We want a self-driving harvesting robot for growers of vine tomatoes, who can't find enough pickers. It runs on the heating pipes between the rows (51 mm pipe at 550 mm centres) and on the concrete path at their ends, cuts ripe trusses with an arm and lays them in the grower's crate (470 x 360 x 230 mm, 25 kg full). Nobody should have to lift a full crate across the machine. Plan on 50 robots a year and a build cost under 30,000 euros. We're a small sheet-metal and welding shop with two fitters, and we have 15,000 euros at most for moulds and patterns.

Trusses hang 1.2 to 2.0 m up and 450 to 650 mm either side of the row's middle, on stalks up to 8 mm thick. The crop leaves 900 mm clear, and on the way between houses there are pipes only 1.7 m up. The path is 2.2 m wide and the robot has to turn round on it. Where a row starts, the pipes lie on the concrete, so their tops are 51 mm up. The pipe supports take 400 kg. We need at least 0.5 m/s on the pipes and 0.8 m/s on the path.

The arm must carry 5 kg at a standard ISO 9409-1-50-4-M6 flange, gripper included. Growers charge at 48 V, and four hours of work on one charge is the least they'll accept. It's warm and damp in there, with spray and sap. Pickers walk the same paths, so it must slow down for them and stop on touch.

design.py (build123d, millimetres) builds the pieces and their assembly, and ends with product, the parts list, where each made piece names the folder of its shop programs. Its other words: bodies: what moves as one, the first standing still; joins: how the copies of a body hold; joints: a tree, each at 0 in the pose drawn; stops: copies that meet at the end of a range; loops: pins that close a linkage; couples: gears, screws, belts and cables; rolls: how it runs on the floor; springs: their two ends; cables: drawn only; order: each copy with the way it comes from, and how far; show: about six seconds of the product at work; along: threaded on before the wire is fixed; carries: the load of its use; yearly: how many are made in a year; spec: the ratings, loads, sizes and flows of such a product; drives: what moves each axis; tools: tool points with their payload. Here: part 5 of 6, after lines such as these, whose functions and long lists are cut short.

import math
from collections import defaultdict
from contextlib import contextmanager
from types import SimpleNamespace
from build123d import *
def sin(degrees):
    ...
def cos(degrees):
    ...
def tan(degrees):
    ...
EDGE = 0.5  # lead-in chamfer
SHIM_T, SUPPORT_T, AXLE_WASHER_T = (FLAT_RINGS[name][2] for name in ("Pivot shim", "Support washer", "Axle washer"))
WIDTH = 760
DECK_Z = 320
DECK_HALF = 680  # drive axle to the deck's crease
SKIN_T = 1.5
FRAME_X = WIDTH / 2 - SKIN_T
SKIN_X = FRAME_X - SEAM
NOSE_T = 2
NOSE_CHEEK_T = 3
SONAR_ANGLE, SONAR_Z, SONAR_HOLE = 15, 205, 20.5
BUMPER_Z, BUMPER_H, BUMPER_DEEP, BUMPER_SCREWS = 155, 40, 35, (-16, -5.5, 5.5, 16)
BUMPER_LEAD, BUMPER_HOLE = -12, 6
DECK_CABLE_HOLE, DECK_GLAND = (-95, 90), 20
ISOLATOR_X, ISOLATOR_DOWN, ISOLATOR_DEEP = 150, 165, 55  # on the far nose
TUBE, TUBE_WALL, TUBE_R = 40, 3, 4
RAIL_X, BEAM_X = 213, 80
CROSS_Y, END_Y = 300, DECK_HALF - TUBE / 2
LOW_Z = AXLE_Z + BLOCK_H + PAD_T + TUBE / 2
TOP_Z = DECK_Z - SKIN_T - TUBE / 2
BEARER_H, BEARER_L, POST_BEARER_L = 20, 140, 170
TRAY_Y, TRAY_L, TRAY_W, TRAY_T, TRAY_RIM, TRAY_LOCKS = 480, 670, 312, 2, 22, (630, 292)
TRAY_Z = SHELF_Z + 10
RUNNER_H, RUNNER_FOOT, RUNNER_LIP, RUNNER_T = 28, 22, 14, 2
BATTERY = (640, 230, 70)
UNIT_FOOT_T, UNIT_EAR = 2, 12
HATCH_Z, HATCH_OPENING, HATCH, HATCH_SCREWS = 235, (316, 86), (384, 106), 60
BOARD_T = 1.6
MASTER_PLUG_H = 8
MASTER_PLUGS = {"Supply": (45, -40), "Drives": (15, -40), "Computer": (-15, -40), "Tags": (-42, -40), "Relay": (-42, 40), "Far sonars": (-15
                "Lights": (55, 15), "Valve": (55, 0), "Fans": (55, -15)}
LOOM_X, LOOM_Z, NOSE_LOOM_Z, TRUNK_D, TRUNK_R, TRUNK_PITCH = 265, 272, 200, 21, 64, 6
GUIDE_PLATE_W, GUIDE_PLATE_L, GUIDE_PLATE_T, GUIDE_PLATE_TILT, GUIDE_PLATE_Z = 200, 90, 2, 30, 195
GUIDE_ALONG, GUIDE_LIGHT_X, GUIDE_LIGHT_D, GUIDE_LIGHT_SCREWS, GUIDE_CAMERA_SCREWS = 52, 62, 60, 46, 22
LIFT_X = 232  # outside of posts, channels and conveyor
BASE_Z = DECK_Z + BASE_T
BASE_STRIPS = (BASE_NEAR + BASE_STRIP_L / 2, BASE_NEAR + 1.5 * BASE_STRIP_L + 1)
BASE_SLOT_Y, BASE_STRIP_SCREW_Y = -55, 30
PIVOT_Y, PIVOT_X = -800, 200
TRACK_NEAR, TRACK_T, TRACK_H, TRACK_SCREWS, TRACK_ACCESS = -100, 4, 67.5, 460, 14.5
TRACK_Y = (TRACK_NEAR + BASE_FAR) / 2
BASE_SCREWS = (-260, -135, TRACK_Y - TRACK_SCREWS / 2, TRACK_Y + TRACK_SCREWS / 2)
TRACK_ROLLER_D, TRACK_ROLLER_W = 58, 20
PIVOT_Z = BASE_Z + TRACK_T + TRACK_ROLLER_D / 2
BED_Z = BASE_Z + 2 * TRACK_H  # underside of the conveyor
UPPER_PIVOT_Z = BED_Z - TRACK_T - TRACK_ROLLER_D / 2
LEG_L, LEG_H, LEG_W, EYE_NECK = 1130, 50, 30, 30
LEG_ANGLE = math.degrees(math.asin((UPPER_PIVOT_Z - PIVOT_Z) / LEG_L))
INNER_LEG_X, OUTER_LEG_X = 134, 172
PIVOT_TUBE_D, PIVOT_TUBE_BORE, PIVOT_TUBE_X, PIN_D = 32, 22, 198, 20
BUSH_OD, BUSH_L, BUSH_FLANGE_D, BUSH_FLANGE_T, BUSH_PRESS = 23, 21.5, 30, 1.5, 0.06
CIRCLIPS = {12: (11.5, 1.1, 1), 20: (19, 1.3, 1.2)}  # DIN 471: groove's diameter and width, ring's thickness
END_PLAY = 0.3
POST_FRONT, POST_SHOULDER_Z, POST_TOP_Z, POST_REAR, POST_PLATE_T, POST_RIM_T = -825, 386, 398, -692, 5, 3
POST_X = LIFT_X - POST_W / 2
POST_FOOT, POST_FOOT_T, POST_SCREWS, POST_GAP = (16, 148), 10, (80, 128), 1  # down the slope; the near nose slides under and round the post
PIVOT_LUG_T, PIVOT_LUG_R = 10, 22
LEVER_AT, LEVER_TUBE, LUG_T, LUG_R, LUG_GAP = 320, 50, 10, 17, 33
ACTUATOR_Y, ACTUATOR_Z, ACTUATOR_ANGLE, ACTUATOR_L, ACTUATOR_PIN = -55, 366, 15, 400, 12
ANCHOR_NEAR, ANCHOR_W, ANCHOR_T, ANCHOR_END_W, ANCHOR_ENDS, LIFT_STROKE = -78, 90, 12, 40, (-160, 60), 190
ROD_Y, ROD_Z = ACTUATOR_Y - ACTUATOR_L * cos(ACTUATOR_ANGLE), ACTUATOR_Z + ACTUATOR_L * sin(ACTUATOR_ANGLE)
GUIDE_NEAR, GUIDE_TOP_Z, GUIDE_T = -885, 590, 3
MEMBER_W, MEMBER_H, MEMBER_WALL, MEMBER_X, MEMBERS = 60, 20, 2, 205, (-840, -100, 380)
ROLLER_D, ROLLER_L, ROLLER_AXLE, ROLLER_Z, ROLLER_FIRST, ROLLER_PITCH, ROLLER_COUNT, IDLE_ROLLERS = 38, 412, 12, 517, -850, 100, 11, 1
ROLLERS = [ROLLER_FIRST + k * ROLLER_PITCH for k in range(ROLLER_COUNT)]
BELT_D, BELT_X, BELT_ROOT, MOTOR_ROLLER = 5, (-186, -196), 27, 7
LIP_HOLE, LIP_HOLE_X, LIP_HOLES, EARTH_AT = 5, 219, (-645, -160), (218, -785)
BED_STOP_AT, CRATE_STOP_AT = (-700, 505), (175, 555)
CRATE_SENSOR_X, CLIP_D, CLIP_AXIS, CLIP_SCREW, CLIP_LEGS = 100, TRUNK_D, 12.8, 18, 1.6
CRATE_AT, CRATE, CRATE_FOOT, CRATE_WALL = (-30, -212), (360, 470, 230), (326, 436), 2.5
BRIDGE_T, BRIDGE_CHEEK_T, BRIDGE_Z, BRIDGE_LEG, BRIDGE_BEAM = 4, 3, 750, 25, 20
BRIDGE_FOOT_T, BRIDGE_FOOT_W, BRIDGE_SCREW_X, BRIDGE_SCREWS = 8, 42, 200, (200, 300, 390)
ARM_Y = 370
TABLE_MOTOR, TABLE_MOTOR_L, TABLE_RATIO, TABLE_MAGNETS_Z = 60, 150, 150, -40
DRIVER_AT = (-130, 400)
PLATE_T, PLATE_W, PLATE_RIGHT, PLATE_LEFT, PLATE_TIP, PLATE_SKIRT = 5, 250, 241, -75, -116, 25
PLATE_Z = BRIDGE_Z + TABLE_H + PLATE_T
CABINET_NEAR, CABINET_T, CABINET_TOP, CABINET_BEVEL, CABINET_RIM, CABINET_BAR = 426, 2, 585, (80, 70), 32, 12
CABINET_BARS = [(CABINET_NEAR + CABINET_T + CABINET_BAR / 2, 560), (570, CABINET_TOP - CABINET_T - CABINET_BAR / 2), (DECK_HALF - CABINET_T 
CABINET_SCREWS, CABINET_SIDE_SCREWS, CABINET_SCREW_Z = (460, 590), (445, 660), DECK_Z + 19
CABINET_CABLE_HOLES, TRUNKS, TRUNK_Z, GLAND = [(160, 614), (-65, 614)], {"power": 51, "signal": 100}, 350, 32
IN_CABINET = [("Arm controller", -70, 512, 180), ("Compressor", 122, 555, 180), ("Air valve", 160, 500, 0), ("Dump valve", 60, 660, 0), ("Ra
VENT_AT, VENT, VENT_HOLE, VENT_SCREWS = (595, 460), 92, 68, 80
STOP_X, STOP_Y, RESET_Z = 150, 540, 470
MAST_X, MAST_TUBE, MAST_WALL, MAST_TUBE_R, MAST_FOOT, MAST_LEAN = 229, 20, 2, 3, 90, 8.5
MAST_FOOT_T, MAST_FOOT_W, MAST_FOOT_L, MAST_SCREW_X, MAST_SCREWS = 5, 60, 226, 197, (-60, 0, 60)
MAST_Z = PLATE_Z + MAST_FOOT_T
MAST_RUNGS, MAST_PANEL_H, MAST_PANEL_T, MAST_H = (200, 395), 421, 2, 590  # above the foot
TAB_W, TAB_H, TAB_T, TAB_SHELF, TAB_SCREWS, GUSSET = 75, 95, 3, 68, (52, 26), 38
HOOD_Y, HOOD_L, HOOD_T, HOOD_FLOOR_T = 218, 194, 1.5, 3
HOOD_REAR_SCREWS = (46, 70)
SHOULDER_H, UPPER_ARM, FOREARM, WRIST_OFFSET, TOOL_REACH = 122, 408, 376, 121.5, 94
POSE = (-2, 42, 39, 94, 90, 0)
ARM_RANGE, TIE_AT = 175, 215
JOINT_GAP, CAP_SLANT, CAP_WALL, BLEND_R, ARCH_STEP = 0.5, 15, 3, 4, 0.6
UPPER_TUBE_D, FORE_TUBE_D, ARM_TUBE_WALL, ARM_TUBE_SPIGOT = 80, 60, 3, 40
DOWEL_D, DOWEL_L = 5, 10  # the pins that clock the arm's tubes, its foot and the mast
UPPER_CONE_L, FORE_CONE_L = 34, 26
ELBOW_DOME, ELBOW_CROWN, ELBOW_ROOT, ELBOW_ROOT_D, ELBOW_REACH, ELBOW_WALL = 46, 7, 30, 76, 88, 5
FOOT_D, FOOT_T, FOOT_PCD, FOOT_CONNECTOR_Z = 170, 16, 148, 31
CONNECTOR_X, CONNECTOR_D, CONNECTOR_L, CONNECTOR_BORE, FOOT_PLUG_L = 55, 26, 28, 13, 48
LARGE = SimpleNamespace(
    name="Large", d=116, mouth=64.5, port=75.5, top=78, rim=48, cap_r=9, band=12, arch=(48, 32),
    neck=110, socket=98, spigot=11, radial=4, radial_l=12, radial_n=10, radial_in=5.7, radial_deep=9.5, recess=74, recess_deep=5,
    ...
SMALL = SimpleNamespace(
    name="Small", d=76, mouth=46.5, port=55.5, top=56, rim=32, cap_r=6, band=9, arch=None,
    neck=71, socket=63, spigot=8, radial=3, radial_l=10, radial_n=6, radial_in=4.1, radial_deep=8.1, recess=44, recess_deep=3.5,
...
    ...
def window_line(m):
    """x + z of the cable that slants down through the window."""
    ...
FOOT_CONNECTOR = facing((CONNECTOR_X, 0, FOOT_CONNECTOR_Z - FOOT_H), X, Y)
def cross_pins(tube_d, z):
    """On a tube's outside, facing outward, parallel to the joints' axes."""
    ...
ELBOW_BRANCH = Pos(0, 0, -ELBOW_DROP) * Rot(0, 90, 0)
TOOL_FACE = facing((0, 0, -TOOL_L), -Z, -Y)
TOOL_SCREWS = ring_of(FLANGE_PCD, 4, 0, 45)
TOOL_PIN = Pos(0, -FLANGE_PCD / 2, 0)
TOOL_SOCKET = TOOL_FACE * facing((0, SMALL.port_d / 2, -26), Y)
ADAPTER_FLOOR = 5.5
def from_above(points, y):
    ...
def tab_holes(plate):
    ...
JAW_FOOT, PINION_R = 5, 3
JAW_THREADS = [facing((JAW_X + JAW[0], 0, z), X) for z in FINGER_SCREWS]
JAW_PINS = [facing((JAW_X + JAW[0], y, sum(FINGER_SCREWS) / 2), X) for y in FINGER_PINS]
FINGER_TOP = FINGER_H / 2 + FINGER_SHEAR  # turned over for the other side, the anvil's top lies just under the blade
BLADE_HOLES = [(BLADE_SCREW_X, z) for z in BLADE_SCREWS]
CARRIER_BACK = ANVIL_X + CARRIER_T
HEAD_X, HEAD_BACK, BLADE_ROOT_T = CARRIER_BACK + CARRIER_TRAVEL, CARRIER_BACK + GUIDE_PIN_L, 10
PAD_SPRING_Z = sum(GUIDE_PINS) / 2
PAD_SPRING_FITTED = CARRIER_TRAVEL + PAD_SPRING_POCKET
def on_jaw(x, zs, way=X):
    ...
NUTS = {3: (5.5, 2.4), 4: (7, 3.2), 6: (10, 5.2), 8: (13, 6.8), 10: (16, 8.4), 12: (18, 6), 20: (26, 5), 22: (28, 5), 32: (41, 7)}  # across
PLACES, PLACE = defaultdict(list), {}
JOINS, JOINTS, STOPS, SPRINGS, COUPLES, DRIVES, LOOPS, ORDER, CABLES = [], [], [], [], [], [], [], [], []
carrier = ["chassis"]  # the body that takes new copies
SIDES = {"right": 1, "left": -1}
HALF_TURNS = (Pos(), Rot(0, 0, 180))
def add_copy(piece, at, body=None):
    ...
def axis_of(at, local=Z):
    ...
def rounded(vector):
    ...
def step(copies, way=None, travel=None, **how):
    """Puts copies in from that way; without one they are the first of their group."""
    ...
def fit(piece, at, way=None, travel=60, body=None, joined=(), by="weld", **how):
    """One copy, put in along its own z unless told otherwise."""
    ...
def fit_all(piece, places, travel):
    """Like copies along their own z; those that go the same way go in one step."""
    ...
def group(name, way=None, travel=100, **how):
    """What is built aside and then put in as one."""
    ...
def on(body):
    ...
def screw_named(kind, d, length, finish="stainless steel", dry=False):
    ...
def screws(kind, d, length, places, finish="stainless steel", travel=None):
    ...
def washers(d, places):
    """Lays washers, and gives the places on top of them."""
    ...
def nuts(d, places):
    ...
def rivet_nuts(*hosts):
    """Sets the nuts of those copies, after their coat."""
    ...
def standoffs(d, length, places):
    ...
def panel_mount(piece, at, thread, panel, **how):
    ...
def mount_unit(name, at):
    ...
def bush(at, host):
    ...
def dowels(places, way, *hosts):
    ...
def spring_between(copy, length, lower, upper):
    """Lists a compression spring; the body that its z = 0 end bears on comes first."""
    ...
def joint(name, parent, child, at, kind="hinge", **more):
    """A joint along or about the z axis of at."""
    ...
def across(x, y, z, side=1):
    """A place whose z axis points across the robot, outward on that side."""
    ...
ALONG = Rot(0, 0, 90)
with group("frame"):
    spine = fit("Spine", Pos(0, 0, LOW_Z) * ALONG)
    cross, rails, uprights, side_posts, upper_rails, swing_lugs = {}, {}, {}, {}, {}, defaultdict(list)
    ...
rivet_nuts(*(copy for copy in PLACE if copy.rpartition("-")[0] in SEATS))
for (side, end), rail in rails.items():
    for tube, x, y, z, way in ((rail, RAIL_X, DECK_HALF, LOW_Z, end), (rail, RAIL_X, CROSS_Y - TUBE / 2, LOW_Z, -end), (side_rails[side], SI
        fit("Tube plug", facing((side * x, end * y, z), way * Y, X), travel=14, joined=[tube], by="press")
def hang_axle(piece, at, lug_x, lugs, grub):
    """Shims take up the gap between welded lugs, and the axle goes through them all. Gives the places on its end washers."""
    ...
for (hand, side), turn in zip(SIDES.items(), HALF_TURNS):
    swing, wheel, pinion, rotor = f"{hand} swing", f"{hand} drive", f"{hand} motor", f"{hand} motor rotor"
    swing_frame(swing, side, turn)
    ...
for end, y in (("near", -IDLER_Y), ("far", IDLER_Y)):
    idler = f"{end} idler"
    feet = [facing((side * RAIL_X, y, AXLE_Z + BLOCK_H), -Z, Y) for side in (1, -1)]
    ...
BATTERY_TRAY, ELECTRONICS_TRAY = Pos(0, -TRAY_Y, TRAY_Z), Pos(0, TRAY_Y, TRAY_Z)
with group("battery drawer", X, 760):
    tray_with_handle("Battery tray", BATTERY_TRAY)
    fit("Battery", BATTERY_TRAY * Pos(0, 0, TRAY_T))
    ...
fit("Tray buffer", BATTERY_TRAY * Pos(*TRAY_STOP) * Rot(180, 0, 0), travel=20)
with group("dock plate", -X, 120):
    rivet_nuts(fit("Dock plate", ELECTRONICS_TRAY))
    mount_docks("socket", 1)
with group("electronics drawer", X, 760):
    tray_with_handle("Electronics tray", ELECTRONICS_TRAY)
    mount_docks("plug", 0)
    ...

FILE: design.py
screws("Cap screw", 6, 16, [tray * hole * Pos(0, 0, RUNNER_T) for tray in (BATTERY_TRAY, ELECTRONICS_TRAY) for hole in TRAY_HOLES])
for name, turn in zip(("Tag reader", "Tilt sensor"), HALF_TURNS):
    mount_unit(name, turn * Pos(0, -CROSS_Y, LOW_Z - TUBE / 2) * Rot(180, 0, 0))
for end, turn in zip(("near", "far"), HALF_TURNS):
    at = turn * Pos(0, -DECK_HALF, LOW_Z)
    with group(f"{end} guidance", axis_of(turn, -Y), 200):
        fit("Guidance plate", at)
        for piece, x, _ in GUIDE_SEATS:
            fit(piece, at * GUIDE_FACE * Pos(x, 0, -GUIDE_PLATE_T), axis_of(at * GUIDE_FACE, -Z), 10)
        screws("Cap screw", 3, 6, [at * hole for hole in GUIDE_SCREWS])
    screws("Cap screw", 4, 12, [at * hole for hole in GUIDE_HOLES])

# ---- Deck
with group("deck", Z):
    fit("Deck", Pos(0, 0, DECK_Z))
    panel_mount("Deck gland", Pos(*DECK_CABLE_HOLE, DECK_Z), DECK_GLAND, SKIN_T)
    for at in CABINET_CABLE_HOLES:
        panel_mount("Cabinet gland", Pos(*at, DECK_Z), GLAND, SKIN_T)

# ---- Lift: base, scissor, posts and actuator
for y in BASE_STRIPS:
    fit("Base strip", Pos(0, y, DECK_Z))
    screws("Button screw", 6, 16, [Pos(side * RAIL_X, y + BASE_STRIP_SCREW_Y, BASE_Z) for side in (-1, 1)])
LUG_X = (LUG_GAP + LUG_T) / 2
with group("lift base", Z):
    base = fit("Base plate", Pos(0, 0, DECK_Z))
    lower_tracks = [fit("Track", Pos(0, TRACK_Y, BASE_Z + TRACK_H / 2) * turn * Pos(LIFT_X, 0, 0), joined=[base]) for turn in HALF_TURNS]
    anchor = fit("Anchor plate", Pos(0, 0, BASE_Z), joined=[base, *lower_tracks])
    for side in (-1, 1):
        fit("Anchor lug", Pos(side * LUG_X, ACTUATOR_Y, ACTUATOR_Z), joined=[anchor])
for y, plate_t, length in zip(BASE_SCREWS, (0, ANCHOR_T), (20, 30)):
    screws("Button screw", 8, length, [Pos(side * RAIL_X, y, BASE_Z + plate_t) for side in (-1, 1)])

INNER = Pos(0, PIVOT_Y, PIVOT_Z) * Rot(LEG_ANGLE, 0, 0)  # y runs along the legs
OUTER = Pos(0, PIVOT_Y, UPPER_PIVOT_Z) * Rot(-LEG_ANGLE, 0, 0)


def clip(at, d=PIN_D):
    _, width, thick = CIRCLIPS[d]
    fit("Circlip" if d == PIN_D else "Snap ring", at * Pos(0, 0, (width - thick) / 2), travel=15)


def leg_frame(name, frame, leg_x, stub):
    """Two legs on a pivot tube, with centre sleeves, and a roller at each far end."""
    inner, legs, sleeves, stubs = leg_x == INNER_LEG_X, {}, {}, {}
    with group(f"{name} weldment"):
        tube = fit("Pivot tube", frame * across(0, 0, 0))
        for side in (-1, 1):
            out = side * X
            eye = fit("Leg eye", frame * across(leg_x, 0, 0, side), travel=100, joined=[tube])
            legs[side] = fit("Scissor leg", frame * Pos(side * leg_x, LEG_L / 2, 0) * ALONG, out, joined=[eye])
            if inner:
                fit("Pivot collar", frame * across(leg_x + LEG_W / 2, 0, 0, side), joined=[eye, tube])
            if inner and side < 0:
                lever = fit("Lever tube", frame * Pos(0, LEVER_AT, 0), X, joined=[legs[side]])
                for lug in (-1, 1):
                    fit("Lever lug", frame * Pos(lug * LUG_X, LEVER_AT, 0), X, 170, joined=[lever])
            elif inner:
                JOINS.append([legs[side], lever, "weld"])
            eye = fit("Leg eye", frame * across(leg_x, LEG_L, 0, side) * Rot(0, 0, 180), joined=[legs[side]])
            stubs[side] = fit(stub, frame * across(PIVOT_TUBE_X, LEG_L, 0, side), travel=100, joined=[eye])
            mouth = frame * across((INNER_LEG_X + OUTER_LEG_X) / 2, LEG_L / 2, 0, side) * Rot(0 if inner else 180, 0, 0) * Pos(0, 0, -BUSH_FLANGE_T - END_PLAY / 2)
            sleeves[side] = fit("Centre sleeve", mouth, travel=40, joined=[legs[side]])
    for hand, side in SIDES.items():
        bush(frame * across(PIVOT_TUBE_X, 0, 0, side), tube)
        bush(PLACE[sleeves[side]], sleeves[side])
        roller, seat = f"{name} {hand} roller", frame * across(PIVOT_TUBE_X + BUSH_FLANGE_T + END_PLAY / 2, LEG_L, 0, side) * Rot(180, 0, 0)
        with group(roller, side * X, 40), on(roller):
            bush(seat, fit("Track roller", seat))
        clip(frame * across(PIVOT_TUBE_X + STUB_GRIP, LEG_L, 0, side))
        joint(roller, name, roller, seat)
    LOOPS.append({"between": ["bed" if inner else "chassis", roller], "type": "slot", "at": rounded((seat * Pos(0, 0, -TRACK_ROLLER_W / 2)).position), "axis": [1, 0, 0], "along": [0, 1, 0]})


def clevis(at):
    head = at * Pos(0, 0, LUG_X + LUG_T / 2) * Rot(180, 0, 0)
    fit("Actuator pin", head, axis_of(at), ACTUATOR_GRIP + 6)
    clip(head * Pos(0, 0, ACTUATOR_GRIP), ACTUATOR_PIN)


with group("scissor", path=[[0, 135, 0], [0, 0, 200]]):
    with group("outer legs"), on("outer legs"):
        leg_frame("outer legs", OUTER, OUTER_LEG_X, "Short roller stub")
    with group("inner legs", axis_of(OUTER, Y), 1300), on("inner legs"):
        leg_frame("inner legs", INNER, INNER_LEG_X, "Long roller stub")
    with on("outer legs"):
        for side in (1, -1):
            head = OUTER * across(OUTER_LEG_X + LEG_W / 2, LEG_L / 2, 0, side) * Rot(180, 0, 0)
            fit("Centre pin", head, side * X, 80)
            fit("Support washer", head * Pos(0, 0, CENTRE_GRIP - END_PLAY - SUPPORT_T), travel=15)
            clip(head * Pos(0, 0, CENTRE_GRIP))
    fit("Pivot axle", across(0, PIVOT_Y, PIVOT_Z), travel=420, body="chassis")
screws("Cap screw", 8, 25, [Pos(side * RAIL_X, y, BASE_Z + TRACK_T) for side in (-1, 1) for y in BASE_SCREWS[2:]], travel=TRACK_H + 25)
for hand, side in SIDES.items():
    with group(f"{hand} post", side * X):
        plate = fit("Post plate", Pos(side * (PIVOT_X + POST_PLATE_T / 2), 0, 0))
        fit("Post rim", Pos(side * POST_X, 0, 0), side * X, joined=[plate])
        fit("Post foot", SLOPE * Pos(side * POST_X, 0, POST_FOOT_T / 2 - NOSE_T) * Rot(0, 90 - 90 * side, 0), side * X, joined=[plate])
post_ends = [across(PIVOT_X + POST_PLATE_T, PIVOT_Y, PIVOT_Z, side) for side in (1, -1)]
fit_all("Axle washer", post_ends, 10)
screws("Cap screw", 10, 25, [at * Pos(0, 0, AXLE_WASHER_T) for at in post_ends], "blackened steel")
screws("Cap screw", 8, 30, washers(8, flipped([SLOPE * Pos(side * RAIL_X, -down, -NOSE_T - BEARER_H) for side in (1, -1) for down in POST_SCREWS])), "blackened steel")


RAM = facing((0, ACTUATOR_Y, ACTUATOR_Z), (0, -cos(ACTUATOR_ANGLE), sin(ACTUATOR_ANGLE)), X)
ram = [add_copy("Lift actuator", RAM, "actuator"), add_copy("Lift actuator motor", RAM * Pos(-60, 0, 75), "actuator"), add_copy("Lift actuator rod", RAM, "actuator rod")]
step(ram, Z, 200)
clevis(across(0, ACTUATOR_Y, ACTUATOR_Z))
with on("inner legs"):
    clevis(across(0, ROD_Y, ROD_Z))
joint("actuator", "chassis", "actuator", across(0, ACTUATOR_Y, ACTUATOR_Z))
joint("lift", "actuator", "actuator rod", RAM, "slide", range=[0, LIFT_STROKE])
joint("inner legs", "chassis", "inner legs", across(0, PIVOT_Y, PIVOT_Z))
joint("outer legs", "inner legs", "outer legs", INNER * across(0, LEG_L / 2, 0))
joint("bed", "outer legs", "bed", across(0, PIVOT_Y, UPPER_PIVOT_Z))
LOOPS.append({"between": ["actuator rod", "inner legs"], "at": rounded((0, ROD_Y, ROD_Z)), "axis": [1, 0, 0]})
DRIVES.append({"joint": "lift", "by": [ram[0], ram[2]], "rated": 10000, "peak": 12000, "speed": 5, "brake": True})

# ---- Cabinet
FLOOR = Pos(0, 0, DECK_Z + CABINET_T)
with group("cabinet floor", Z):
    floor = fit("Cabinet floor", Pos(0, 0, DECK_Z))
    rivet_nuts(floor)
    for at in CABINET_STUDS:
        fit("Clinch stud", PLACE[floor] * at, -Z, 12, joined=[floor], by="press")
screws("Button screw", 6, 16, [FLOOR * Pos(side * RAIL_X, y, 0) for side in (-1, 1) for y in CABINET_SCREWS])
for name, x, y, turn in IN_CABINET:
    unit = fit(name, FLOOR * Pos(x, y, 0) * Rot(0, 0, turn))
    nuts(4, [PLACE[unit] * hole for hole in unit_screws(name)])
with group("cabinet shell", X, 500):
    shell = fit("Cabinet shell", Pos())
    for y, z in CABINET_BARS:
        fit("Cabinet bar", Pos(0, y, z), X, 470, joined=[shell])
    panel_mount("Stop button", STOP_SEAT, 22, CABINET_T)
    panel_mount("Reset button", RESET_SEAT, 22, CABINET_T)
    panel_mount("Brake release switch", RELEASE_SEAT, 22, CABINET_T)
    panel_mount("Antenna", ANTENNA_SEAT, 12, CABINET_T)
for at in TRUNK_HOLES:
    panel_mount("Cabinet gland", at, GLAND, CABINET_T, path=[[0, 12, 0], [0, 0, 40], [250, 0, 0]])
for hand, side in SIDES.items():
    with group(f"{hand} cabinet side", side * X):
        fit("Cabinet side", Pos(side * (LIFT_X - CABINET_T / 2), 0, 0))
        vent = facing((side * LIFT_X, *VENT_AT), side * X, side * Y)
        fit("Filter fan" if hand == "left" else "Outlet filter", vent)
        # Dry screws and lock nuts: thread lock would crack the fan's frame.
        fit_all(screw_named("Button screw", 4, 16, dry=True), [vent * hole for hole in grid_of(VENT_SCREWS, VENT_SCREWS, VENT_T)], 18)
        fit_all("Lock nut M4", flipped([vent * hole for hole in grid_of(VENT_SCREWS, VENT_SCREWS, -CABINET_T)]), 14)
    screws("Button screw", 4, 12, [across(LIFT_X, y, z, side) for y, z in CABINET_SIDE_HOLES])

# ---- Covers: they come off without touching the lift
CHEEK_X = SKIN_X - NOSE_CHEEK_T / 2

for end, turn in zip(("Near", "Far"), HALF_TURNS):
    top = turn * SLOPE
    with group(f"{end.lower()} nose", axis_of(top, -Y), 220):
        with group(f"{end.lower()} nose weldment"):
            slope = fit(f"{end} nose slope", top)
            front = fit("Nose front", turn, -Z, joined=[slope])
            cheeks = [fit(f"{hand.title()} nose cheek", turn * Pos(side * CHEEK_X, 0, 0), -Z, joined=[slope, front]) for hand, side in SIDES.items()]
            for side in (1, -1) if end == "Near" else ():
                fit("Nose hook", top * Pos(side * RAIL_X, 0, 0), axis_of(top, -Z), joined=[slope])
        rivet_nuts(*cheeks)
        for side in (-1, 1):
            panel_mount("Ultrasonic sensor", turn * on_bow(side * SONAR_ANGLE, SONAR_Z), 20, NOSE_T + 0.1)
        for piece, x, down, thread in NOSE_FITTINGS if end == "Near" else FAR_FITTINGS:
            panel_mount(piece, top * Pos(x, -down, 0), thread, NOSE_T)
        fit("Bumper", turn, axis_of(turn, -Y))
        screws("Button screw", 5, 10, [turn * hole * Pos(0, 0, NOSE_T + 0.01) for hole in BUMPER_THREADS])
screws("Button screw", 8, 16, [HALF_TURNS[1] * SLOPE * hole for hole in NOSE_HOLES])
screws("Cap screw", 6, 16, washers(6, [SLOPE * Pos(side * RAIL_X, 0, 0) * HOOK_HOLE for side in (1, -1)]))
SOCKET_CAP = on_bow(-3.7, 212, 11) * Rot(0, 80, 0)
fit("Data socket cap", SOCKET_CAP, -Y)  # it hangs on its cord, which is among the cables
for piece, side in (("Hatch panel", 1), ("Side panel", -1)):
    fit(piece, Pos(side * (FRAME_X + SKIN_T / 2), 0, 0), side * X)
    screws("Button screw", 5, 12, [across(WIDTH / 2, y, z, side) for y, z in SIDE_SCREWS])
hatch = fit("Side hatch", across(WIDTH / 2 + SKIN_T, TRAY_Y, HATCH_Z))
fit_all(screw_named("Button screw", 5, 16, dry=True), [PLACE[hatch] * hole for hole in HATCH_HOLES], 18)

# ---- Bed
carrier.append("bed")
with group("bed", path=[[0, -135, 0], [0, 0, 200]]):
    with group("bed weldment"):
        guides = {side: f"{hand.title()} guide-1" for hand, side in SIDES.items()}
        fit("Right guide", Pos(LIFT_X, 0, BED_Z))
        members = [fit(f"{which} cross member", Pos(0, y, BED_Z + GUIDE_T + MEMBER_H / 2), -X, joined=[guides[1]]) for which, y in zip(("Near", "Middle", "Far"), MEMBERS)]
        crate_stop = fit("Crate stop", Pos(0, *CRATE_STOP_AT), -X, joined=[guides[1]])
        fit("Left guide", Pos(-LIFT_X, 0, BED_Z), -X, joined=[*members, crate_stop])
        bed_lugs = [fit("Pivot lug", Pos(side * (BED_LUG_X + PIVOT_LUG_T / 2), PIVOT_Y, UPPER_PIVOT_Z), -Z, joined=[guides[side]]) for side in (1, -1)]
        for side, turn in zip((1, -1), HALF_TURNS):
            fit("Track", Pos(0, TRACK_Y, BED_Z - TRACK_H / 2) * turn * Pos(LIFT_X, 0, 0) * Rot(180, 0, 0), -Z, joined=[guides[side]])
    rivet_nuts(*members[1:])
    earth_studs = [Pos(side * EARTH_AT[0], EARTH_AT[1], BED_Z) for side in (1, -1)]
    screws("Button screw", 6, 12, flipped(earth_studs))
    nuts(6, washers(6, [at * Pos(0, 0, GUIDE_T) for at in earth_studs]))
lock_nuts = hang_axle("Bed axle", across(0, PIVOT_Y, UPPER_PIVOT_Z), BED_LUG_X, bed_lugs, BED_GRUB)
nuts(10, lock_nuts)
screws("Cap screw", 10, 30, [at * Pos(0, 0, NUTS[10][1]) for at in lock_nuts], "blackened steel")
fit_all("Trunk clip", [PLACE[members[2]] * at for at in TRUNK_CLIPS], 20)
screws("Cap screw", 5, 12, [PLACE[members[2]] * at * Pos(CLIP_SCREW, 0, CLIP_LEGS) for at in TRUNK_CLIPS])

# ---- Conveyor
shells, turning = {}, {k: "conveyor" if k == MOTOR_ROLLER else f"roller {k + 1}" for k in range(ROLLER_COUNT)}
for k in reversed(range(ROLLER_COUNT)):
    piece, at = "Idle roller" if k < IDLE_ROLLERS else "Motor roller" if k == MOTOR_ROLLER else "Driven roller", across(0, ROLLERS[k], ROLLER_Z)
    shells[k] = add_copy(piece, at, turning[k])
    step([add_copy(piece + " axle", at), shells[k]], -Y, ROLLERS[k] - GUIDE_NEAR + 30)
    step([add_copy("Roller shim", at * end) for end in ROLLER_ENDS], -Y, 20)
    screws("Button screw", 8, 16, [across(LIFT_X, ROLLERS[k], ROLLER_Z, side) for side in (1, -1)])
    joint(turning[k], "bed", turning[k], at)
for k in range(IDLE_ROLLERS, ROLLER_COUNT - 1):
    belt = fit("Roller belt", across(BELT_X[k % 2], ROLLERS[k] + ROLLER_PITCH / 2, ROLLER_Z), in_place="threaded")  # it is stretched over two rollers before their axles are screwed
    led, leads = (k, k + 1) if k < MOTOR_ROLLER else (k + 1, k)
    COUPLES.append({"follows": turning[led], "drive": turning[leads], "between": [shells[led], shells[leads]], "belt": belt})
mount_unit("Crate sensor", PLACE[members[1]] * CRATE_SENSOR)
panel_mount("Stop button", PLACE[guides[1]] * BED_STOP, 22, GUIDE_T)
DRIVES.append({"joint": "conveyor", "by": ["Motor roller axle-1", shells[MOTOR_ROLLER]], "rated": 2, "peak": 4, "speed": 600, "brake": True})

# ---- Bridge, turntable and mast
TABLE = Pos(0, ARM_Y, BRIDGE_Z)
PLATE = Pos(0, ARM_Y, PLATE_Z)
with group("bridge", Z):
    with group("bridge weldment"):
        top = fit("Bridge top", Pos())
        for side, turn in ((1, 0), (-1, 180)):
            cheek = fit("Bridge cheek", Pos(side * (LIFT_X - BRIDGE_CHEEK_T / 2), 0, 0), side * X, joined=[top])
            fit("Bridge foot", Pos(side * BRIDGE_FOOT_X, 0, GUIDE_TOP_Z + BRIDGE_FOOT_T / 2) * Rot(0, turn, 0), -Z, joined=[cheek])
    table = [add_copy("Turntable", TABLE), add_copy("Turntable rotor", TABLE * TABLE_MOTOR_AXIS, "turntable rotor"), add_copy("Turntable output", TABLE, "turntable")]
    step(table, Z, TABLE_MOTOR_L + 20)
    screws("Cap screw", 8, 16, flipped([TABLE * hole * Pos(0, 0, -BRIDGE_T) for hole in TABLE_SCREWS]))
    fit("Turntable driver", Pos(*DRIVER_AT, BRIDGE_Z - BRIDGE_T) * Rot(0, 0, 90) * Rot(180, 0, 0))
    screws("Cap screw", 4, 12, DRIVER_SCREWS, "blackened steel")
    nuts(4, flipped([at * Pos(0, 0, -BRIDGE_T - UNIT_FOOT_T) for at in DRIVER_SCREWS]))
bolts = [Pos(side * BRIDGE_SCREW_X, y, GUIDE_TOP_Z) for side in (1, -1) for y in BRIDGE_SCREWS]
screws("Cap screw", 8, 20, [at * Pos(0, 0, BRIDGE_FOOT_T) for at in bolts], travel=BRIDGE_Z - GUIDE_TOP_Z + 20)
nuts(8, flipped([at * Pos(0, 0, -GUIDE_T) for at in bolts]))
carrier.pop()
joint("turntable", "bed", "turntable", TABLE, range=[0, 180])
joint("turntable rotor", "bed", "turntable rotor", TABLE * TABLE_MOTOR_AXIS)
COUPLES.append({"follows": "turntable rotor", "drive": "turntable", "ratio": -TABLE_RATIO, "between": table[1:], "unit": True})
DRIVES.append({"joint": "turntable", "by": table[:2], "rated": 130, "peak": 300, "speed": 45, "brake": True})

HOODS = [Pos(MAST_X, ARM_Y + side * HOOD_Y, MAST_Z + MAST_H) for side in (1, -1)]
with on("turntable"):
    fit("Turntable plate", PLATE)
    screws("Countersunk screw", 5, 12, [PLATE * hole * Pos(0, 0, -0.1) for hole in TABLE_TOP_SCREWS])
    with group("mast", Z):
        foot = fit("Mast foot", PLATE)
        uprights = [fit("Mast post", facing((MAST_X, ARM_Y + side * MAST_FOOT, MAST_Z), -side * X, (0, side * sin(MAST_LEAN), cos(MAST_LEAN))), Z, joined=[foot]) for side in (1, -1)]
        for piece, height in zip(("Lower mast rung", "Upper mast rung"), MAST_RUNGS):
            fit(piece, Pos(MAST_X, ARM_Y, MAST_Z + height) * ALONG, -X, joined=uprights)
        fit("Mast panel", Pos(MAST_X + MAST_TUBE / 2, ARM_Y, MAST_Z), X, joined=uprights)
        for side, turn, post in zip((1, -1), HALF_TURNS, uprights):
            fit("Mast gusset", Pos(MAST_X - MAST_TUBE / 2, ARM_Y + side * (MAST_FOOT + 4), MAST_Z), -X, joined=[foot, post])
            shelf = Pos(MAST_X, ARM_Y, MAST_Z + MAST_H) * turn * Pos(0, TAB_Y, 0)
            tab = fit("Hood tab", shelf, side * Y, joined=[post])
            fit("Tab gusset", shelf * Pos(0, TAB_T * (1 / cos(MAST_LEAN) - tan(MAST_LEAN)), -TAB_T), side * Y, joined=[tab])
    for post in uprights:
        fit("Grommet", PLACE[post] * MAST_LEAD, travel=15)
        fit("Mast plug", PLACE[post] * facing(MAST_POST_L * X, X, Y), travel=14, joined=[post], by="glue")
    dowels([PLATE * hole * Pos(0, 0, -PLATE_T) for hole in MAST_DOWELS], Z, foot)
    screws("Cap screw", 6, 20, [PLATE * hole * Pos(0, 0, MAST_FOOT_T) for hole in MAST_HOLES])
    nuts(6, flipped([PLATE * hole * Pos(0, 0, -PLATE_T) for hole in MAST_HOLES]))
    for end, at, turn in zip(("far", "near"), HOODS, HALF_TURNS):
        with group(f"{end} hood", axis_of(turn * Rot(-MAST_LEAN, 0, 0))):
            with group(f"{end} hood weldment"):
                hood = fit("Hood", at * turn)
                floor = fit("Hood floor", at, -X, 200, joined=[hood])
                fit("Hood back", at * Pos((HOOD_L + HOOD_T) / 2, 0, 0) * turn, X, joined=[hood, floor])
            rivet_nuts(floor)
            screws("Button screw", 4, 12, flipped([at * Pos(x, 0, 0) for x in HOOD_REAR_SCREWS]))
            nuts(4, [at * Pos(x, 0, HOOD_FLOOR_T) for x in HOOD_REAR_SCREWS])
            fit("Fruit camera", at * Pos(0, 0, HOOD_FLOOR_T), -X, 130)
            screws("Cap screw", 4, 10, [at * hole for hole in CAMERA_THREADS])
        screws("Button screw", 5, 16, flipped([at * hole for hole in grid_of(*TAB_SCREWS, -TAB_T)]))


# ---- Arm
def to_socket(m):
    """From a joint module to the socket that its output lies in."""
    return Pos(0, 0, -m.mouth - JOINT_GAP)


def encoder_ring(m, which, at, seat, high):
    fit(f"{m.name} {which} encoder ring", at)
    screws("Set screw", 3, 3, [at * ring_grub(m, high) * Pos(0, 0, 3 - (m.ring_d - seat) / 2)], travel=(m.ring_d - seat) / 2 + 1)


def module(name, m, at, socket, case, out):
    """A joint module with its housing at that place on body case, and its output in that socket on body out; its cap stays off."""
    size, rotor, down, turned_to = m.name, f"{name} rotor", axis_of(at, -Z), socket * to_socket(m).inverse()
    with on(case):
        housing = fit(f"{size} joint housing", at)
        stack = add_copy(f"{size} stator stack", at)
        step([stack, *(add_copy(f"{size} stator coils", at * end) for end in (Pos(0, 0, m.stack_z + m.stack), Pos(0, 0, m.stack_z) * Rot(180, 0, 0)))], down, 2 * m.mouth)
        JOINS.append([stack, housing, "glue"])
        with group(f"{name} gearing", down, 2 * m.mouth):
            gear = [add_copy(f"{size} reducer housing", at), add_copy(f"{size} reducer output", turned_to, out), add_copy(f"{size} wave generator", at, rotor)]
            step(gear)
            with on(rotor):
                shaft = fit(f"{size} rotor shaft", at)
                screws("Cap screw", m.in_screw, m.in_screw_l, [at * Pos(0, 0, m.in_t) * hole for hole in in_threads(m)], "blackened steel")
                magnets = fit(f"{size} motor rotor", at, joined=[shaft], by="glue")
        screws("Cap screw", m.gear_screw, m.gear_screw_l, flipped([at * hole for hole in gear_screws(m, m.seat - m.gear_t)]), "blackened steel", m.mouth)
        fit(f"{size} joint seal", at, down, 20, joined=[housing], by="press")
        with group(f"{name} bearing plate", -down, m.top):
            plate = fit(f"{size} bearing plate", at)
            fit(f"{size} lead sleeve", at * lead_hole(m, m.brake_z), travel=15, joined=[plate], by="press")
            race = at * Pos(0, 0, m.plate_z - PILOT_L)
            fit(f"{size} wave washer", race * Pos(0, 0, m.race_w), down, 20)
            step([add_copy(f"{size} bearing outer ring", race), add_copy(f"{size} bearing inner ring", race, rotor)], down, 20)
        screws("Cap screw", m.plate_screw, m.plate_screw_l, [at * hole for hole in plate_screws(m, m.brake_z)], "blackened steel")
        brake = at * Pos(0, 0, m.brake_z)
        step([add_copy(f"{size} brake", brake), add_copy(f"{size} brake disc", brake, rotor)], -down, m.top)
        screws("Cap screw", m.brake_screw, m.brake_screw_l, [brake * hole for hole in brake_screws(m, m.brake_h)], "blackened steel")
        with on(rotor):
            screws("Set screw", 3, 4, [brake * brake_grub(m)])
            tip = at * Pos(0, 0, m.tip_z)
            step([add_copy(f"{size} tube bearing outer ring", tip), add_copy(f"{size} tube bearing inner ring", tip, out)], -down, 20)
            encoder_ring(m, "motor", at * Pos(0, 0, m.wheel_z), m.shaft, m.wheel_top - m.wheel_z)
        with on(out):
            with group(f"{name} output", down, 2 * m.tube_l):
                fit(f"{size} cable tube", turned_to * Pos(0, 0, m.flange_z + m.recess_deep), joined=[fit(f"{size} output flange", turned_to)], by="press")
            screws("Cap screw", m.out_screw, m.out_screw_l, flipped([turned_to * hole for hole in ring_of(m.out_pcd, OUT_SCREWS, m.flange_z + m.recess_deep)]), "blackened steel")
        standoffs(3, m.low_post, [at * hole for hole in posts(m, m.brake_z)])
        fit(f"{size} drive board", at * Pos(0, 0, m.board_z))
        with on(out):
            encoder_ring(m, "output", at * Pos(0, 0, m.ring_z), m.tube_tip, m.ring_t)
        standoffs(3, m.high_post, [at * hole for hole in posts(m, m.board_z + BOARD_T)])
    joint(rotor, case, rotor, at)
    COUPLES.append({"follows": rotor, "drive": name, "ratio": -m.ratio, "between": [gear[2], gear[1]], "unit": True})
    DRIVES.append({"joint": name, "by": [stack, magnets], "rated": m.rated, "peak": m.peak, "speed": m.speed, "brake": True})


def lock_socket(m, socket, body):
    with on(body):
        screws("Countersunk screw", m.radial, m.radial_l, [socket * hole * Pos(0, 0, -RADIAL_SUNK) for hole in radial_places(m, m.neck)], "blackened steel")
        fit(f"{m.name} joint band", socket, in_place="opened")  # a closed ring that is stretched on


def pin_tube(mouth, d, tube, spigot):
    """Two cross pins clock a bonded spigot in its tube and back up the bond."""
    dowels([mouth * hole * Pos(0, 0, -DOWEL_L) for hole in cross_pins(d, ARM_TUBE_SPIGOT / 2)], Z, tube, spigot)


def over(socket, m, angle):
    """The module whose output lies in that socket."""
    return socket * to_socket(m).inverse() * Rot(0, 0, 180 + angle)


FOOT = PLATE * Pos(0, 0, FOOT_H)
J1 = over(FOOT, LARGE, POSE[0])
J2 = over(J1 * side_port(LARGE), LARGE, POSE[1])
J3 = J2 * Pos(UPPER_ARM, 0, 0) * Rot(0, 0, 180)
ELBOW = J3 * Rot(0, 0, POSE[2]) * to_socket(LARGE)
J4 = ELBOW * Pos(FOREARM, 0, -ELBOW_DROP) * Rot(0, 180, 0)
J5 = J4 * Rot(0, 0, POSE[3]) * to_socket(SMALL) * side_port(SMALL).inverse()
J6 = J5 * Rot(0, 0, POSE[4]) * to_socket(SMALL) * side_port(SMALL).inverse()
FLANGE = J6 * Rot(0, 0, POSE[5]) * to_socket(SMALL)
TOOL = FLANGE * TOOL_FACE
AXES = [  # name, module, housing, the output's socket, the links before and after
    ("base", LARGE, J1, FOOT, "turntable", "shoulder link"), ("shoulder", LARGE, J2, J1 * side_port(LARGE), "shoulder link", "upper arm"), ("elbow", LARGE, J3, ELBOW, "upper arm", "forearm"),
    ("wrist 1", SMALL, J4, J5 * side_port(SMALL), "forearm", "first wrist link"), ("wrist 2", SMALL, J5, J6 * side_port(SMALL), "first wrist link", "second wrist link"),
    ("wrist 3", SMALL, J6, FLANGE, "second wrist link", "hand"),
]
with on("turntable"):
    with group("arm foot", Z):
        foot = fit("Arm foot", FOOT)
        dowels([PLATE * hole * Pos(0, 0, EDGE - PLATE_T) for hole in FOOT_DOWELS], -Z, foot)
        fit("Foot connector", FOOT * FOOT_CONNECTOR)
        fit("Foot plug", FOOT * FOOT_CONNECTOR * Pos(0, 0, CONNECTOR_L))
    screws("Cap screw", 8, 35, [PLATE * hole * Pos(0, 0, FOOT_T) for hole in FOOT_SCREWS])
with group("arm", Z):
    for k, (name, m, at, socket, before, after) in enumerate(AXES):
        middle = 180 * (name == "elbow") - POSE[k]  # the elbow's range is centred on the straight arm
        joint(name, before, after, at, range=[middle - ARM_RANGE, middle + ARM_RANGE])
        if k < 2:  # these two stand on their outputs
            with group(f"{name} module", axis_of(at)):
                module(name, m, at, socket, after, before)
            if k:
                lock_socket(m, socket, before)
            continue
        port = at * side_port(m)
        if name == "elbow":
            with group("upper arm tube", axis_of(J2, X)), on(before):
                tube = fit("Upper arm tube", J2 * side_port(m) * Pos(0, 0, UPPER_CONE_L))
                for end in (J2, J3):
                    cone = fit("Upper arm cone", end * side_port(m), axis_of(end, -X), joined=[tube], by="glue")
                    pin_tube(PLACE[cone] * Pos(0, 0, UPPER_CONE_L), UPPER_TUBE_D, tube, cone)
            lock_socket(m, J2 * side_port(m), before)
        elif name == "wrist 1":
            with group("forearm tube", axis_of(ELBOW, -Z)), on(before):
                dome = fit("Elbow", ELBOW)
                tube = fit("Forearm tube", ELBOW * ELBOW_BRANCH * Pos(0, 0, ELBOW_REACH), joined=[dome], by="glue")
                pin_tube(PLACE[tube], FORE_TUBE_D, tube, dome)
                cone = fit("Forearm cone", port, axis_of(at, -X), joined=[tube], by="glue")
                pin_tube(port * Pos(0, 0, FORE_CONE_L), FORE_TUBE_D, tube, cone)
            lock_socket(LARGE, ELBOW, before)
        with group(f"{name} module", axis_of(at, -X)):
            module(name, m, at, socket, before, after)
        lock_socket(m, port, before)
    with on("hand"):
        flange = fit("Tool flange", FLANGE, axis_of(TOOL))
        fit("Tool socket", FLANGE * TOOL_SOCKET, travel=10)
    lock_socket(SMALL, FLANGE, "hand")
lock_socket(LARGE, FOOT, "turntable")
CASES = [(m, at, after if k < 2 else before) for k, (_, m, at, _, before, after) in enumerate(AXES)]
for m, at, case in CASES:  # the caps go on when all leads are plugged
    with on(case):
        fit(f"{m.name} cap gasket", at * rim_of(m), axis_of(at), m.top)
        fit(f"{m.name} joint cap", at, travel=m.top)
        screws("Cap screw", 3, CAP_SCREW_L, [at * hole for hole in posts(m, m.boss_z + CAP_FLOOR)], travel=30)


# ---- Gripper
def pinned_finger(piece, at):
    finger = fit(piece, at)
    for hole in JAW_PINS:
        fit("Dowel pin 3x10", at * hole * Pos(0, 0, -DOWEL_L / 2), travel=2 * DOWEL_L, joined=[finger], by="press")
    return finger


JAWS = [TOOL * Pos(0, JAW_Y, JAW_Z) * turn for turn in HALF_TURNS]
with on("hand"):
    fit("Dowel pin", TOOL * TOOL_PIN * Pos(0, 0, -8), joined=[flange], by="press")
    adapter = fit("Gripper adapter", TOOL)
    fit("Lead seal", TOOL * Pos(0, 0, ADAPTER_T), travel=15, joined=[adapter], by="press")
    screws("Cap screw", 6, 16, [TOOL * hole * Pos(0, 0, ADAPTER_FLOOR) for hole in TOOL_SCREWS])
    with group("gripper guard", axis_of(TOOL)):
        fit("Gripper guard", TOOL)
        standoffs(4, TOOL_POST_L, [TOOL * hole for hole in from_above(TOOL_POSTS, TOOL_GUARD_Y)])
        nuts(4, flipped([TOOL * hole for hole in from_above(TOOL_POSTS, TOOL_GUARD_Y - TOOL_PLATE_T)]))
    screws("Cap screw", 4, 12, [TOOL * hole for hole in tab_holes("guard")])
    with group("gripper", axis_of(TOOL, Y), 60):
        gripper = [add_copy("Air gripper", TOOL), *(add_copy("Gripper jaw", at, body) for at, body in zip(JAWS, ("blade jaw", "anvil jaw"))), add_copy("Gripper pinion", JAWS[0], "gripper pinion")]
        step(gripper)
        with on("anvil jaw"):
            with group("anvil finger", axis_of(JAWS[1], X)):
                fit("Finger pad", JAWS[1], axis_of(JAWS[1], -X), joined=[pinned_finger("Gripper finger", JAWS[1])], by="glue")
            screws("Button screw", 4, 12, [JAWS[1] * Pos(FINGER_T, 0, 0) * hole for hole in JAW_THREADS])
        at = JAWS[0]
        with on("blade jaw"):
            with group("blade finger", axis_of(at, X)):
                finger = pinned_finger("Blade finger", at)
                spring = fit("Pad spring", at * on_jaw(CARRIER_BACK, [PAD_SPRING_Z])[0], axis_of(at, -X))
                with on("blade pad"):
                    with group("sprung pad", axis_of(at, -X)):
                        pad = fit("Pad carrier", at)
                        fit("Finger pad", at, axis_of(at, -X), joined=[pad], by="glue")
                    guide_pins = fit_all("Shoulder screw", [at * hole for hole in on_jaw(CARRIER_BACK, GUIDE_PINS)], GUIDE_PIN_L + 6)
                fit("Stalk blade", at * Pos(0, FINGER_TOP, 0) * Rot(-90, 0, 0))
                screws("Button screw", 3, 8, [at * hole for hole in from_above(BLADE_HOLES, FINGER_TOP + BLADE_T)])
            screws("Button screw", 4, 16, [at * Pos(BLADE_ROOT_T, 0, 0) * hole for hole in JAW_THREADS])
        fit("Gripper top plate", TOOL, axis_of(TOOL, Y))
        screws("Cap screw", 4, 10, [TOOL * hole for hole in from_above(GRIPPER_SCREWS, TOOL_PLATE_Y + TOOL_PLATE_T)])
    screws("Cap screw", 4, 12, [TOOL * hole for hole in tab_holes("top")])
    screws("Cap screw", 4, 10, [TOOL * hole for hole in from_above(TOOL_POSTS, TOOL_PLATE_Y + TOOL_PLATE_T)])
for at, body in zip(JAWS, ("blade jaw", "anvil jaw")):
    joint(body, "hand", body, at * Rot(0, -90, 0), "slide", range=[0, JAW_TRAVEL])
joint("blade pad", "blade jaw", "blade pad", PLACE[spring], "slide", range=[0, CARRIER_TRAVEL], holds_by="load")
STOPS.extend({"joint": "blade pad", "at": at, "between": [stop, finger]} for at, stop in ((0, guide_pins[0]), (CARRIER_TRAVEL, pad)))
spring_between(spring, PAD_SPRING_FITTED, "blade pad", "blade jaw")
joint("gripper pinion", "hand", "gripper pinion", JAWS[0])
COUPLES.append({"follows": "gripper pinion", "drive": "blade jaw", "ratio": math.degrees(1 / PINION_R), "between": [gripper[3], gripper[1]], "unit": True})
COUPLES.append({"follows": "anvil jaw", "drive": "gripper pinion", "ratio": math.radians(PINION_R), "between": [gripper[2], gripper[3]], "unit": True})
DRIVES.append({"joint": "blade jaw", "by": gripper[:2], "rated": 90, "peak": 104, "speed": 100})

CRATE_PLACE = Pos(*CRATE_AT, ROLLER_Z + ROLLER_D / 2)
fit("Crate", CRATE_PLACE, travel=100, body="crate")
joint("crate", "bed", "crate", CRATE_PLACE, "slide", range=[0, 100], loose=True)


# ======== Cables
def cable(d, *route, finish="black rubber", smooth=False):
    """Through corners that are rounded to three diameters, or smoothly through points. A name says on which body the next ones lie ("free": on none), a number how wide they are rounded."""
    body, radius, corners = "chassis", None, []
    for item in route:
        if isinstance(item, str):
            body = item
        elif item is None or isinstance(item, (int, float)):
            radius = item
        elif not corners or (Vector(item) - corners[-1][1]).length > 0.1:
            corners.append((body, Vector(item), radius or 3.1 * d))
    ways = [(b[1] - a[1]).normalized() for a, b in zip(corners, corners[1:])]
    through = [(*corners[0][:2], ways[0])]
    for (body, point, radius), before, after in zip(corners[1:], ways, ways[1:]):
        short = radius * tan(before.get_angle(after) / 2)
        ends = [(body, point, (before + after).normalized())] if smooth or short < 0.5 else [(body, point - before * short, before), (body, point + after * short, after)]
        through += [end for end in ends if (end[1] - through[-1][1]).length > 0.1]
    through.append((*corners[-1][:2], ways[-1]))
    CABLES.append({"d": d, "finish": finish, "through": [[body, rounded(point), rounded(way)] for body, point, way in through if body != "free"]})


def within(at, *points):
    return [(at * Pos(point)).position for point in points]


def socket(name, what, copy=1):
    return PLACE[f"{name}-{copy}"] * unit_sockets(name)[what]

def leaving(at, d, z=None):
    """Straight out of a socket, and then up or down to that height."""
    start, out = within(at, (0, 0, 0), (0, 0, 3.2 * d + 1))
    if z is None:
        return [start, out]
    return [start, Vector(out.X, out.Y, z)] if abs(axis_of(at).Z) > 0.99 else [start, out, Vector(out.X, out.Y, z)]


def lead(d, a, b, z=LOOM_Z, **how):
    """From socket to socket along the drawer's loom."""
    cable(d, *leaving(a, d, z), *leaving(b, d, z)[::-1], **how)


def back_of(copy, behind):
    return PLACE[copy] * Pos(0, 0, -behind) * Rot(180, 0, 0)


def master(name):
    return PLACE["Master board-1"] * Pos(*MASTER_PLUGS[name], BOARD_T + MASTER_PLUG_H)


def docked(d, source, kind, what, **how):
    """Leads a socket on the drawer to a dock's plug, and gives the start of the chassis' lead from the dock's socket."""
    entry = dock_entries(kind)[what]
    lead(d, source, PLACE[f"{kind} dock plug-1"] * HALF_TURNS[1] * entry, **how)
    return leaving(PLACE[f"{kind} dock socket-1"] * entry, d, LOOM_Z)


NEAR_CROSSING, FAR_CROSSING = 255, 700  # the chassis' harness is laced to the frame and crosses it on each side of the drawer


def crossing(start, y, x):
    """Along the left side to that crossing, and over to x."""
    lane = start[-1].X
    return [*start, (lane, y, LOOM_Z), (x, y, LOOM_Z)] if abs(x - lane) > 60 else [*start, (lane, y, LOOM_Z)]


def past_battery(x):
    over = TRAY_Z + TRAY_T + BATTERY[2] + 16  # the drawer's straps pass under it
    return [(x, -315, LOOM_Z), (x, -345, over), (x, -606, over), (x, -634, LOOM_Z)]


def into_nose(x, end=-1):
    return past_battery(x) * (end < 0) + [(x, end * 730, LOOM_Z), (x, end * 770, NOSE_LOOM_Z)]


# ---- 48 V and 24 V
RED = "red plastic"
load, charge = (PLACE["Battery-1"] * at for at in BATTERY_SOCKETS)
PLUS_X, MINUS_X = -256, -246  # between the left spring and the left road wheel
PAST_DOCKS_X = -333  # the leads that don't go to the drawer


def from_battery(pole, x, lane):
    start, out = within(load, (9 * pole, 0, 0), (9 * pole, 0, 95 + 5 * pole))
    return [start, out, (x, out.Y, out.Z), (x, 150, out.Z), (lane, NEAR_CROSSING, LOOM_Z)]


def from_isolator(stud, x):
    start, out = within(back_of("Battery isolator-1", ISOLATOR_DEEP), (0, 8 * stud, 0), (0, 8 * stud, 28))
    return [start, out, (x, out.Y, out.Z), (x, 720, LOOM_Z)]


cable(8, *from_battery(-1, PLUS_X, PAST_DOCKS_X), *from_isolator(1, PAST_DOCKS_X)[::-1], finish=RED)
start = docked(8, socket("Main fuse", "plus"), "Power", "plus", finish=RED)
cable(8, *start, *from_isolator(-1, start[-1].X)[::-1], finish=RED)
start = docked(8, socket("Main fuse", "minus"), "Power", "minus")
cable(8, *start, *from_battery(1, MINUS_X, start[-1].X)[::-1])
lead(8, socket("Main fuse", "contactor"), socket("Contactor", "input", 1), finish=RED)
lead(8, socket("Contactor", "output", 1), socket("Contactor", "input", 2), finish=RED)
lead(8, socket("Contactor", "output", 2), socket("Drive fuses", "plus"), finish=RED)
for what in ("input", "output"):
    lead(3, socket("Precharge unit", what), socket("Contactor", what, 2) * Pos(5.5, 0, 0), finish=RED)
lead(8, socket("Main fuse", "return"), socket("Drive fuses", "minus"))
lead(6, socket("Main fuse", "converter"), socket("Converter", "input"))
cable(8, *leaving(socket("Converter", "output"), 4), *leaving(socket("Control fuses", "input"), 4)[::-1])
lead(6, socket("Drive fuses", "lift"), socket("Lift driver", "supply"))
for copy, hand in enumerate(SIDES, 1):
    lead(8, socket("Drive fuses", f"{hand} drive"), socket("Servo drive", "supply", copy))
    for what, kind, d, at in zip(("motor", "encoder"), DOCKS, (7, 5), MOTOR_SOCKETS):
        start, end = docked(d, socket("Servo drive", what, copy), kind, f"{hand} {what}"), leaving(PLACE[f"Travel motor-{copy}"] * at, d, TOP_Z + 6)
        cable(d, *crossing(start, NEAR_CROSSING, -180), (-135, NEAR_CROSSING, TOP_Z + 6), f"{hand} swing", *end[::-1])
    lead(4, socket("Safety relay", f"{hand} drive"), socket("Servo drive", "safety", copy))
cable(8, *leaving(back_of("Charging socket-1", 24), 8), *into_nose(LOOM_X)[::-1], *within(charge, (135, 0, 95), (0, 0, 95), (0, 0, 0)))
lead(5, socket("Control fuses", "computer"), socket("Industrial computer", "supply"))
lead(5, socket("Control fuses", "master"), master("Supply"))
lead(4, master("Relay"), socket("Safety relay", "supply"))
for copy in (1, 2):
    for what in ("coil", "mirror"):
        lead(4, socket("Safety relay", f"{what} {copy}"), socket("Contactor", what, copy))
lead(4, socket("Safety relay", "precharge"), socket("Precharge unit", "coil"))
lead(4, socket("Safety relay", "lift"), socket("Lift driver", "enable"))
lead(4, master("Computer"), socket("Industrial computer", "bus"))
lead(4, master("Drives"), socket("Servo drive", "bus in", 2))
lead(4, socket("Servo drive", "bus out", 2), socket("Servo drive", "bus in", 1))
lead(4, socket("Servo drive", "bus out", 1), socket("Lift driver", "bus"))
end = leaving(socket("Tilt sensor", "bus in"), 4, LOOM_Z)
cable(4, *crossing(docked(4, master("Tags"), "Signal", "tags"), end[-1].Y, end[-1].X), *end[::-1])
cable(4, *leaving(socket("Tilt sensor", "bus out"), 4), *leaving(socket("Tag reader", "bus"), 4)[::-1])
cable(6, *crossing(docked(6, socket("Lift driver", "motor"), "Power", "lift motor"), NEAR_CROSSING, -160), (-160, 180, TOP_Z - 8), (*DECK_CABLE_HOLE, TOP_Z - 8), (*DECK_CABLE_HOLE, 368),
      "actuator", *within(RAM, (-70, 0, -45), (-70, 0, 20)))


# ---- Noses
def to_nose(d, source, what, target, end=-1, k=1, via=()):
    """Down the left side; or, for the right half of a nose, across the frame and down the k-th lane there."""
    start = docked(d, source, "Signal", what)
    x = LOOM_X + 8 * k if target.position.X > 0 else start[-1].X
    cable(d, *crossing(start, FAR_CROSSING if end > 0 else NEAR_CROSSING, x), *into_nose(x, end), *via, *leaving(target, d)[::-1])


to_nose(4, socket("Converter", "remote"), "remote", back_of("Power button-1", 30) * Pos(4, 0, 0))
to_nose(3, master("Panel"), "power lamp", back_of("Power button-1", 30) * Pos(-4, 0, 0), k=2)
to_nose(3, master("Panel"), "status lamp", back_of("Status lamp-1", 20), via=[(-160, -770, NOSE_LOOM_Z)])
for k, (name, end, turn) in enumerate(zip(("near", "far"), (-1, 1), HALF_TURNS)):
    for n, side in enumerate((-1, 1), 2 * k + 1):
        to_nose(4, socket("Safety relay", f"sonar {n}"), f"sonar {n}", back_of(f"Ultrasonic sensor-{n}", 26), end, 3)
        to_nose(3, master("Lights"), f"light {n}", PLACE[f"Ring light-{n}"] * facing((side * GUIDE_LIGHT_D / 2, 0, -8), side * X), end, 4)
    lead(4, socket("Safety relay", f"{name} sonars"), master(f"{name.title()} sonars"))
    to_nose(4, socket("Safety relay", f"{name} edge"), f"{name} edge", turn * on_bow(BUMPER_LEAD, BUMPER_Z) * Rot(180, 0, 0), end, 2)
    start = docked(4, socket("Industrial computer", f"{name} camera"), "Signal", f"{name} camera")
    route = crossing(start, FAR_CROSSING, 0) if end > 0 else [*crossing(start, NEAR_CROSSING, 0), (0, 215, TOP_Z - 15), (0, -608, TOP_Z - 15), (0, -632, LOOM_Z), (0, -690, LOOM_Z)]
    cable(4, *route, *leaving(PLACE[f"Guidance camera-{k + 1}"], 4)[::-1])


# ---- Cabinet
def into_cabinet(start, gland, k, up):
    """Behind the end tube, back under it and through the k-th hole of one of the deck's glands, up to that height; hole 0 is the middle one."""
    x, y = (middle + 7 * bool(k) * f(360 * k / 7) for middle, f in zip(CABINET_CABLE_HOLES[gland], (cos, sin)))
    return [*crossing(start, FAR_CROSSING, x), (x, y, LOOM_Z), (x, y, up)]


def to_cabinet(d, source, entry, gland, k, target, *via):
    cable(d, *into_cabinet(docked(d, source, *entry), gland, k, via[0][2] if via else target.position.Z), *via, *leaving(target, d)[::-1])


def over_router(what, z):
    return tuple(leaving(socket("Radio router", what), 5, z)[-1])


to_cabinet(8, socket("Drive fuses", "arm"), ("Power", "arm"), 1, 0, socket("Arm controller", "supply"))
to_cabinet(5, socket("Control fuses", "router"), ("Power", "router"), 1, 3, socket("Radio router", "supply"), over_router("supply", 394))
to_cabinet(5, socket("Industrial computer", "network"), ("Signal", "network"), 1, 4, socket("Radio router", "computer"), over_router("computer", 386))
cable(5, *leaving(back_of("Data socket-1", 22), 5), *into_nose(PAST_DOCKS_X + 7)[::-1], *into_cabinet([Vector(PAST_DOCKS_X + 7, 0, LOOM_Z)], 1, 5, 378), *leaving(socket("Radio router", "panel"), 5, 378)[::-1])
lead(5, socket("Radio router", "arm"), socket("Arm controller", "network"), 455)
cable(3, *leaving(socket("Radio router", "antenna"), 3, 490), (0, 600, 490), *leaving(back_of("Antenna-1", 14), 3)[::-1])
to_cabinet(4, socket("Safety relay", "reset"), ("Signal", "reset"), 1, 1, back_of("Reset button-1", 30), (-STOP_X, 620, RESET_Z))
to_cabinet(3, master("Fans"), ("Signal", "fan"), 1, 2, back_of("Filter fan-1", FAN_DEEP), (-165, 615, VENT_AT[1]))
to_cabinet(5, socket("Control fuses", "compressor"), ("Power", "compressor"), 0, 3, socket("Compressor", "supply"), (125, 625, 400), (97, 625, 377))
to_cabinet(3, master("Valve"), ("Signal", "valve"), 0, 7, socket("Air valve", "coil"), (191.5, 473.4, 445), (191.5, 473.4, 400))
to_cabinet(4, socket("Safety relay", "dump valve"), ("Signal", "dump valve"), 0, 4, socket("Dump valve", "coil"), (39, 615, 385), (39, 615, 340))
to_cabinet(4, socket("Safety relay", "far stop"), ("Signal", "far stop"), 0, 6, back_of("Stop button-1", 44), (STOP_X, STOP_Y, 500))
for k, (source, *entry) in enumerate(((socket("Control fuses", "release"), "Power", "release"), (socket("Servo drive", "brake release"), "Power", "brakes"), (socket("Safety relay", "release"), "Signal", "release"))):
    to_cabinet(4, source, entry, 0, k, Pos(0, 0, 5 - 5 * k) * back_of("Brake release switch-1", 30))
lead(4, socket("Servo drive", "brake release", 1) * Pos(-4, 0, 0), socket("Servo drive", "brake release", 2))
AIR = "blue plastic"
cable(6, *leaving(socket("Compressor", "air"), 6, 440), (60, 590, 440), (60, 590, 340), *leaving(socket("Dump valve", "in"), 6)[::-1], finish=AIR)
cable(6, *leaving(socket("Dump valve", "out"), 6, 460), *leaving(socket("Air valve", "in"), 6, 460)[::-1], finish=AIR)


# ---- Trunk: two conduits in a rolling loop under the bed, one for 48 V and one for signals and air; from their clips the leads go up through the turntable
CLIP_Z = BED_Z + GUIDE_T + MEMBER_H + CLIP_AXIS
RISER_Y, RISER_Z = MEMBERS[2] + 28, 570


def loop_of(x, up_by=0, start=CABINET_NEAR + 9):
    low, high, turn = TRUNK_Z + up_by, TRUNK_Z + 2 * TRUNK_R - up_by, -26 + up_by
    return [(x, start, low), TRUNK_R - up_by, (x, turn, low), "bed", (x, turn, high), (x, 200, high), (x, MEMBERS[2] - MEMBER_W / 2 - 10, CLIP_Z - up_by), None]


def down_to_trunk(trunk, k, z, up=RISER_Z):
    """The k-th lead of a conduit, from that height in the cabinet to the riser; lead 0 lies in the middle."""
    across_by, up_by = (TRUNK_PITCH * bool(k) * f(60 * k) for f in (cos, sin))
    x, inside = TRUNKS[trunk] + across_by, CABINET_NEAR + 36
    return [(x, inside, z), *loop_of(x, up_by, inside), (x, RISER_Y + up_by, CLIP_Z - up_by), (x, RISER_Y + up_by, up)]


def through_table(dx, dy):
    return [(dx, ARM_Y + dy, RISER_Z), (dx, ARM_Y + dy, BRIDGE_Z), "turntable"]


def to_plug(dx, dy, aside, up):
    return [*through_table(dx, dy), (dx, ARM_Y + dy, PLATE_Z + FOOT_CONNECTOR_Z + up), *within(FOOT * FOOT_CONNECTOR, (aside, up, -14), (aside, up, CONNECTOR_L + FOOT_PLUG_L))]


def under_cap(m):
    """The height at which leads arch over a board."""
    return m.top - CAP_WALL - m.lead / 2 - 1


def by_tube(m, at, case, out, aside=0, plug=None):
    """From a module's output, up its hollow shaft and over to a socket on top of its board."""
    high, y = under_cap(m), plug or m.bus_plug
    return [(out, within(at, (aside, 0, 10 - m.mouth))), (case, within(at, (aside, 0, high), (aside, y, high), (aside, y, m.board_z + BOARD_T + 2)))]


def by_port(m, at, case, aside):
    """From a socket on top of a module's board, down through its notch and the window to the middle of the side port."""
    high, notch, wall = under_cap(m), (m.room - m.notch_deep) / 2 - 1, m.d / 2 + 3.5
    route = [(m.port_plug, m.board_z + BOARD_T + 2), (m.port_plug, high), (notch, high), *((x, window_line(m) - x) for x in (notch, wall)), (wall, 0)]
    return [(case, within(at, *((x, aside, z) for x, z in route)))]


def onward(runs):
    return [item for body, points in runs for item in (body, *points)]


def backward(runs):
    return onward([(body, points[::-1]) for body, points in runs[::-1]])


STRANDS = ((-1, RED), (0, "black rubber"), (1, "grey plastic"))  # the arm's bus: plus, minus and CAN lie loose side by side
for x in TRUNKS.values():
    cable(TRUNK_D, *loop_of(x), (x, MEMBERS[2] + 8, CLIP_Z))
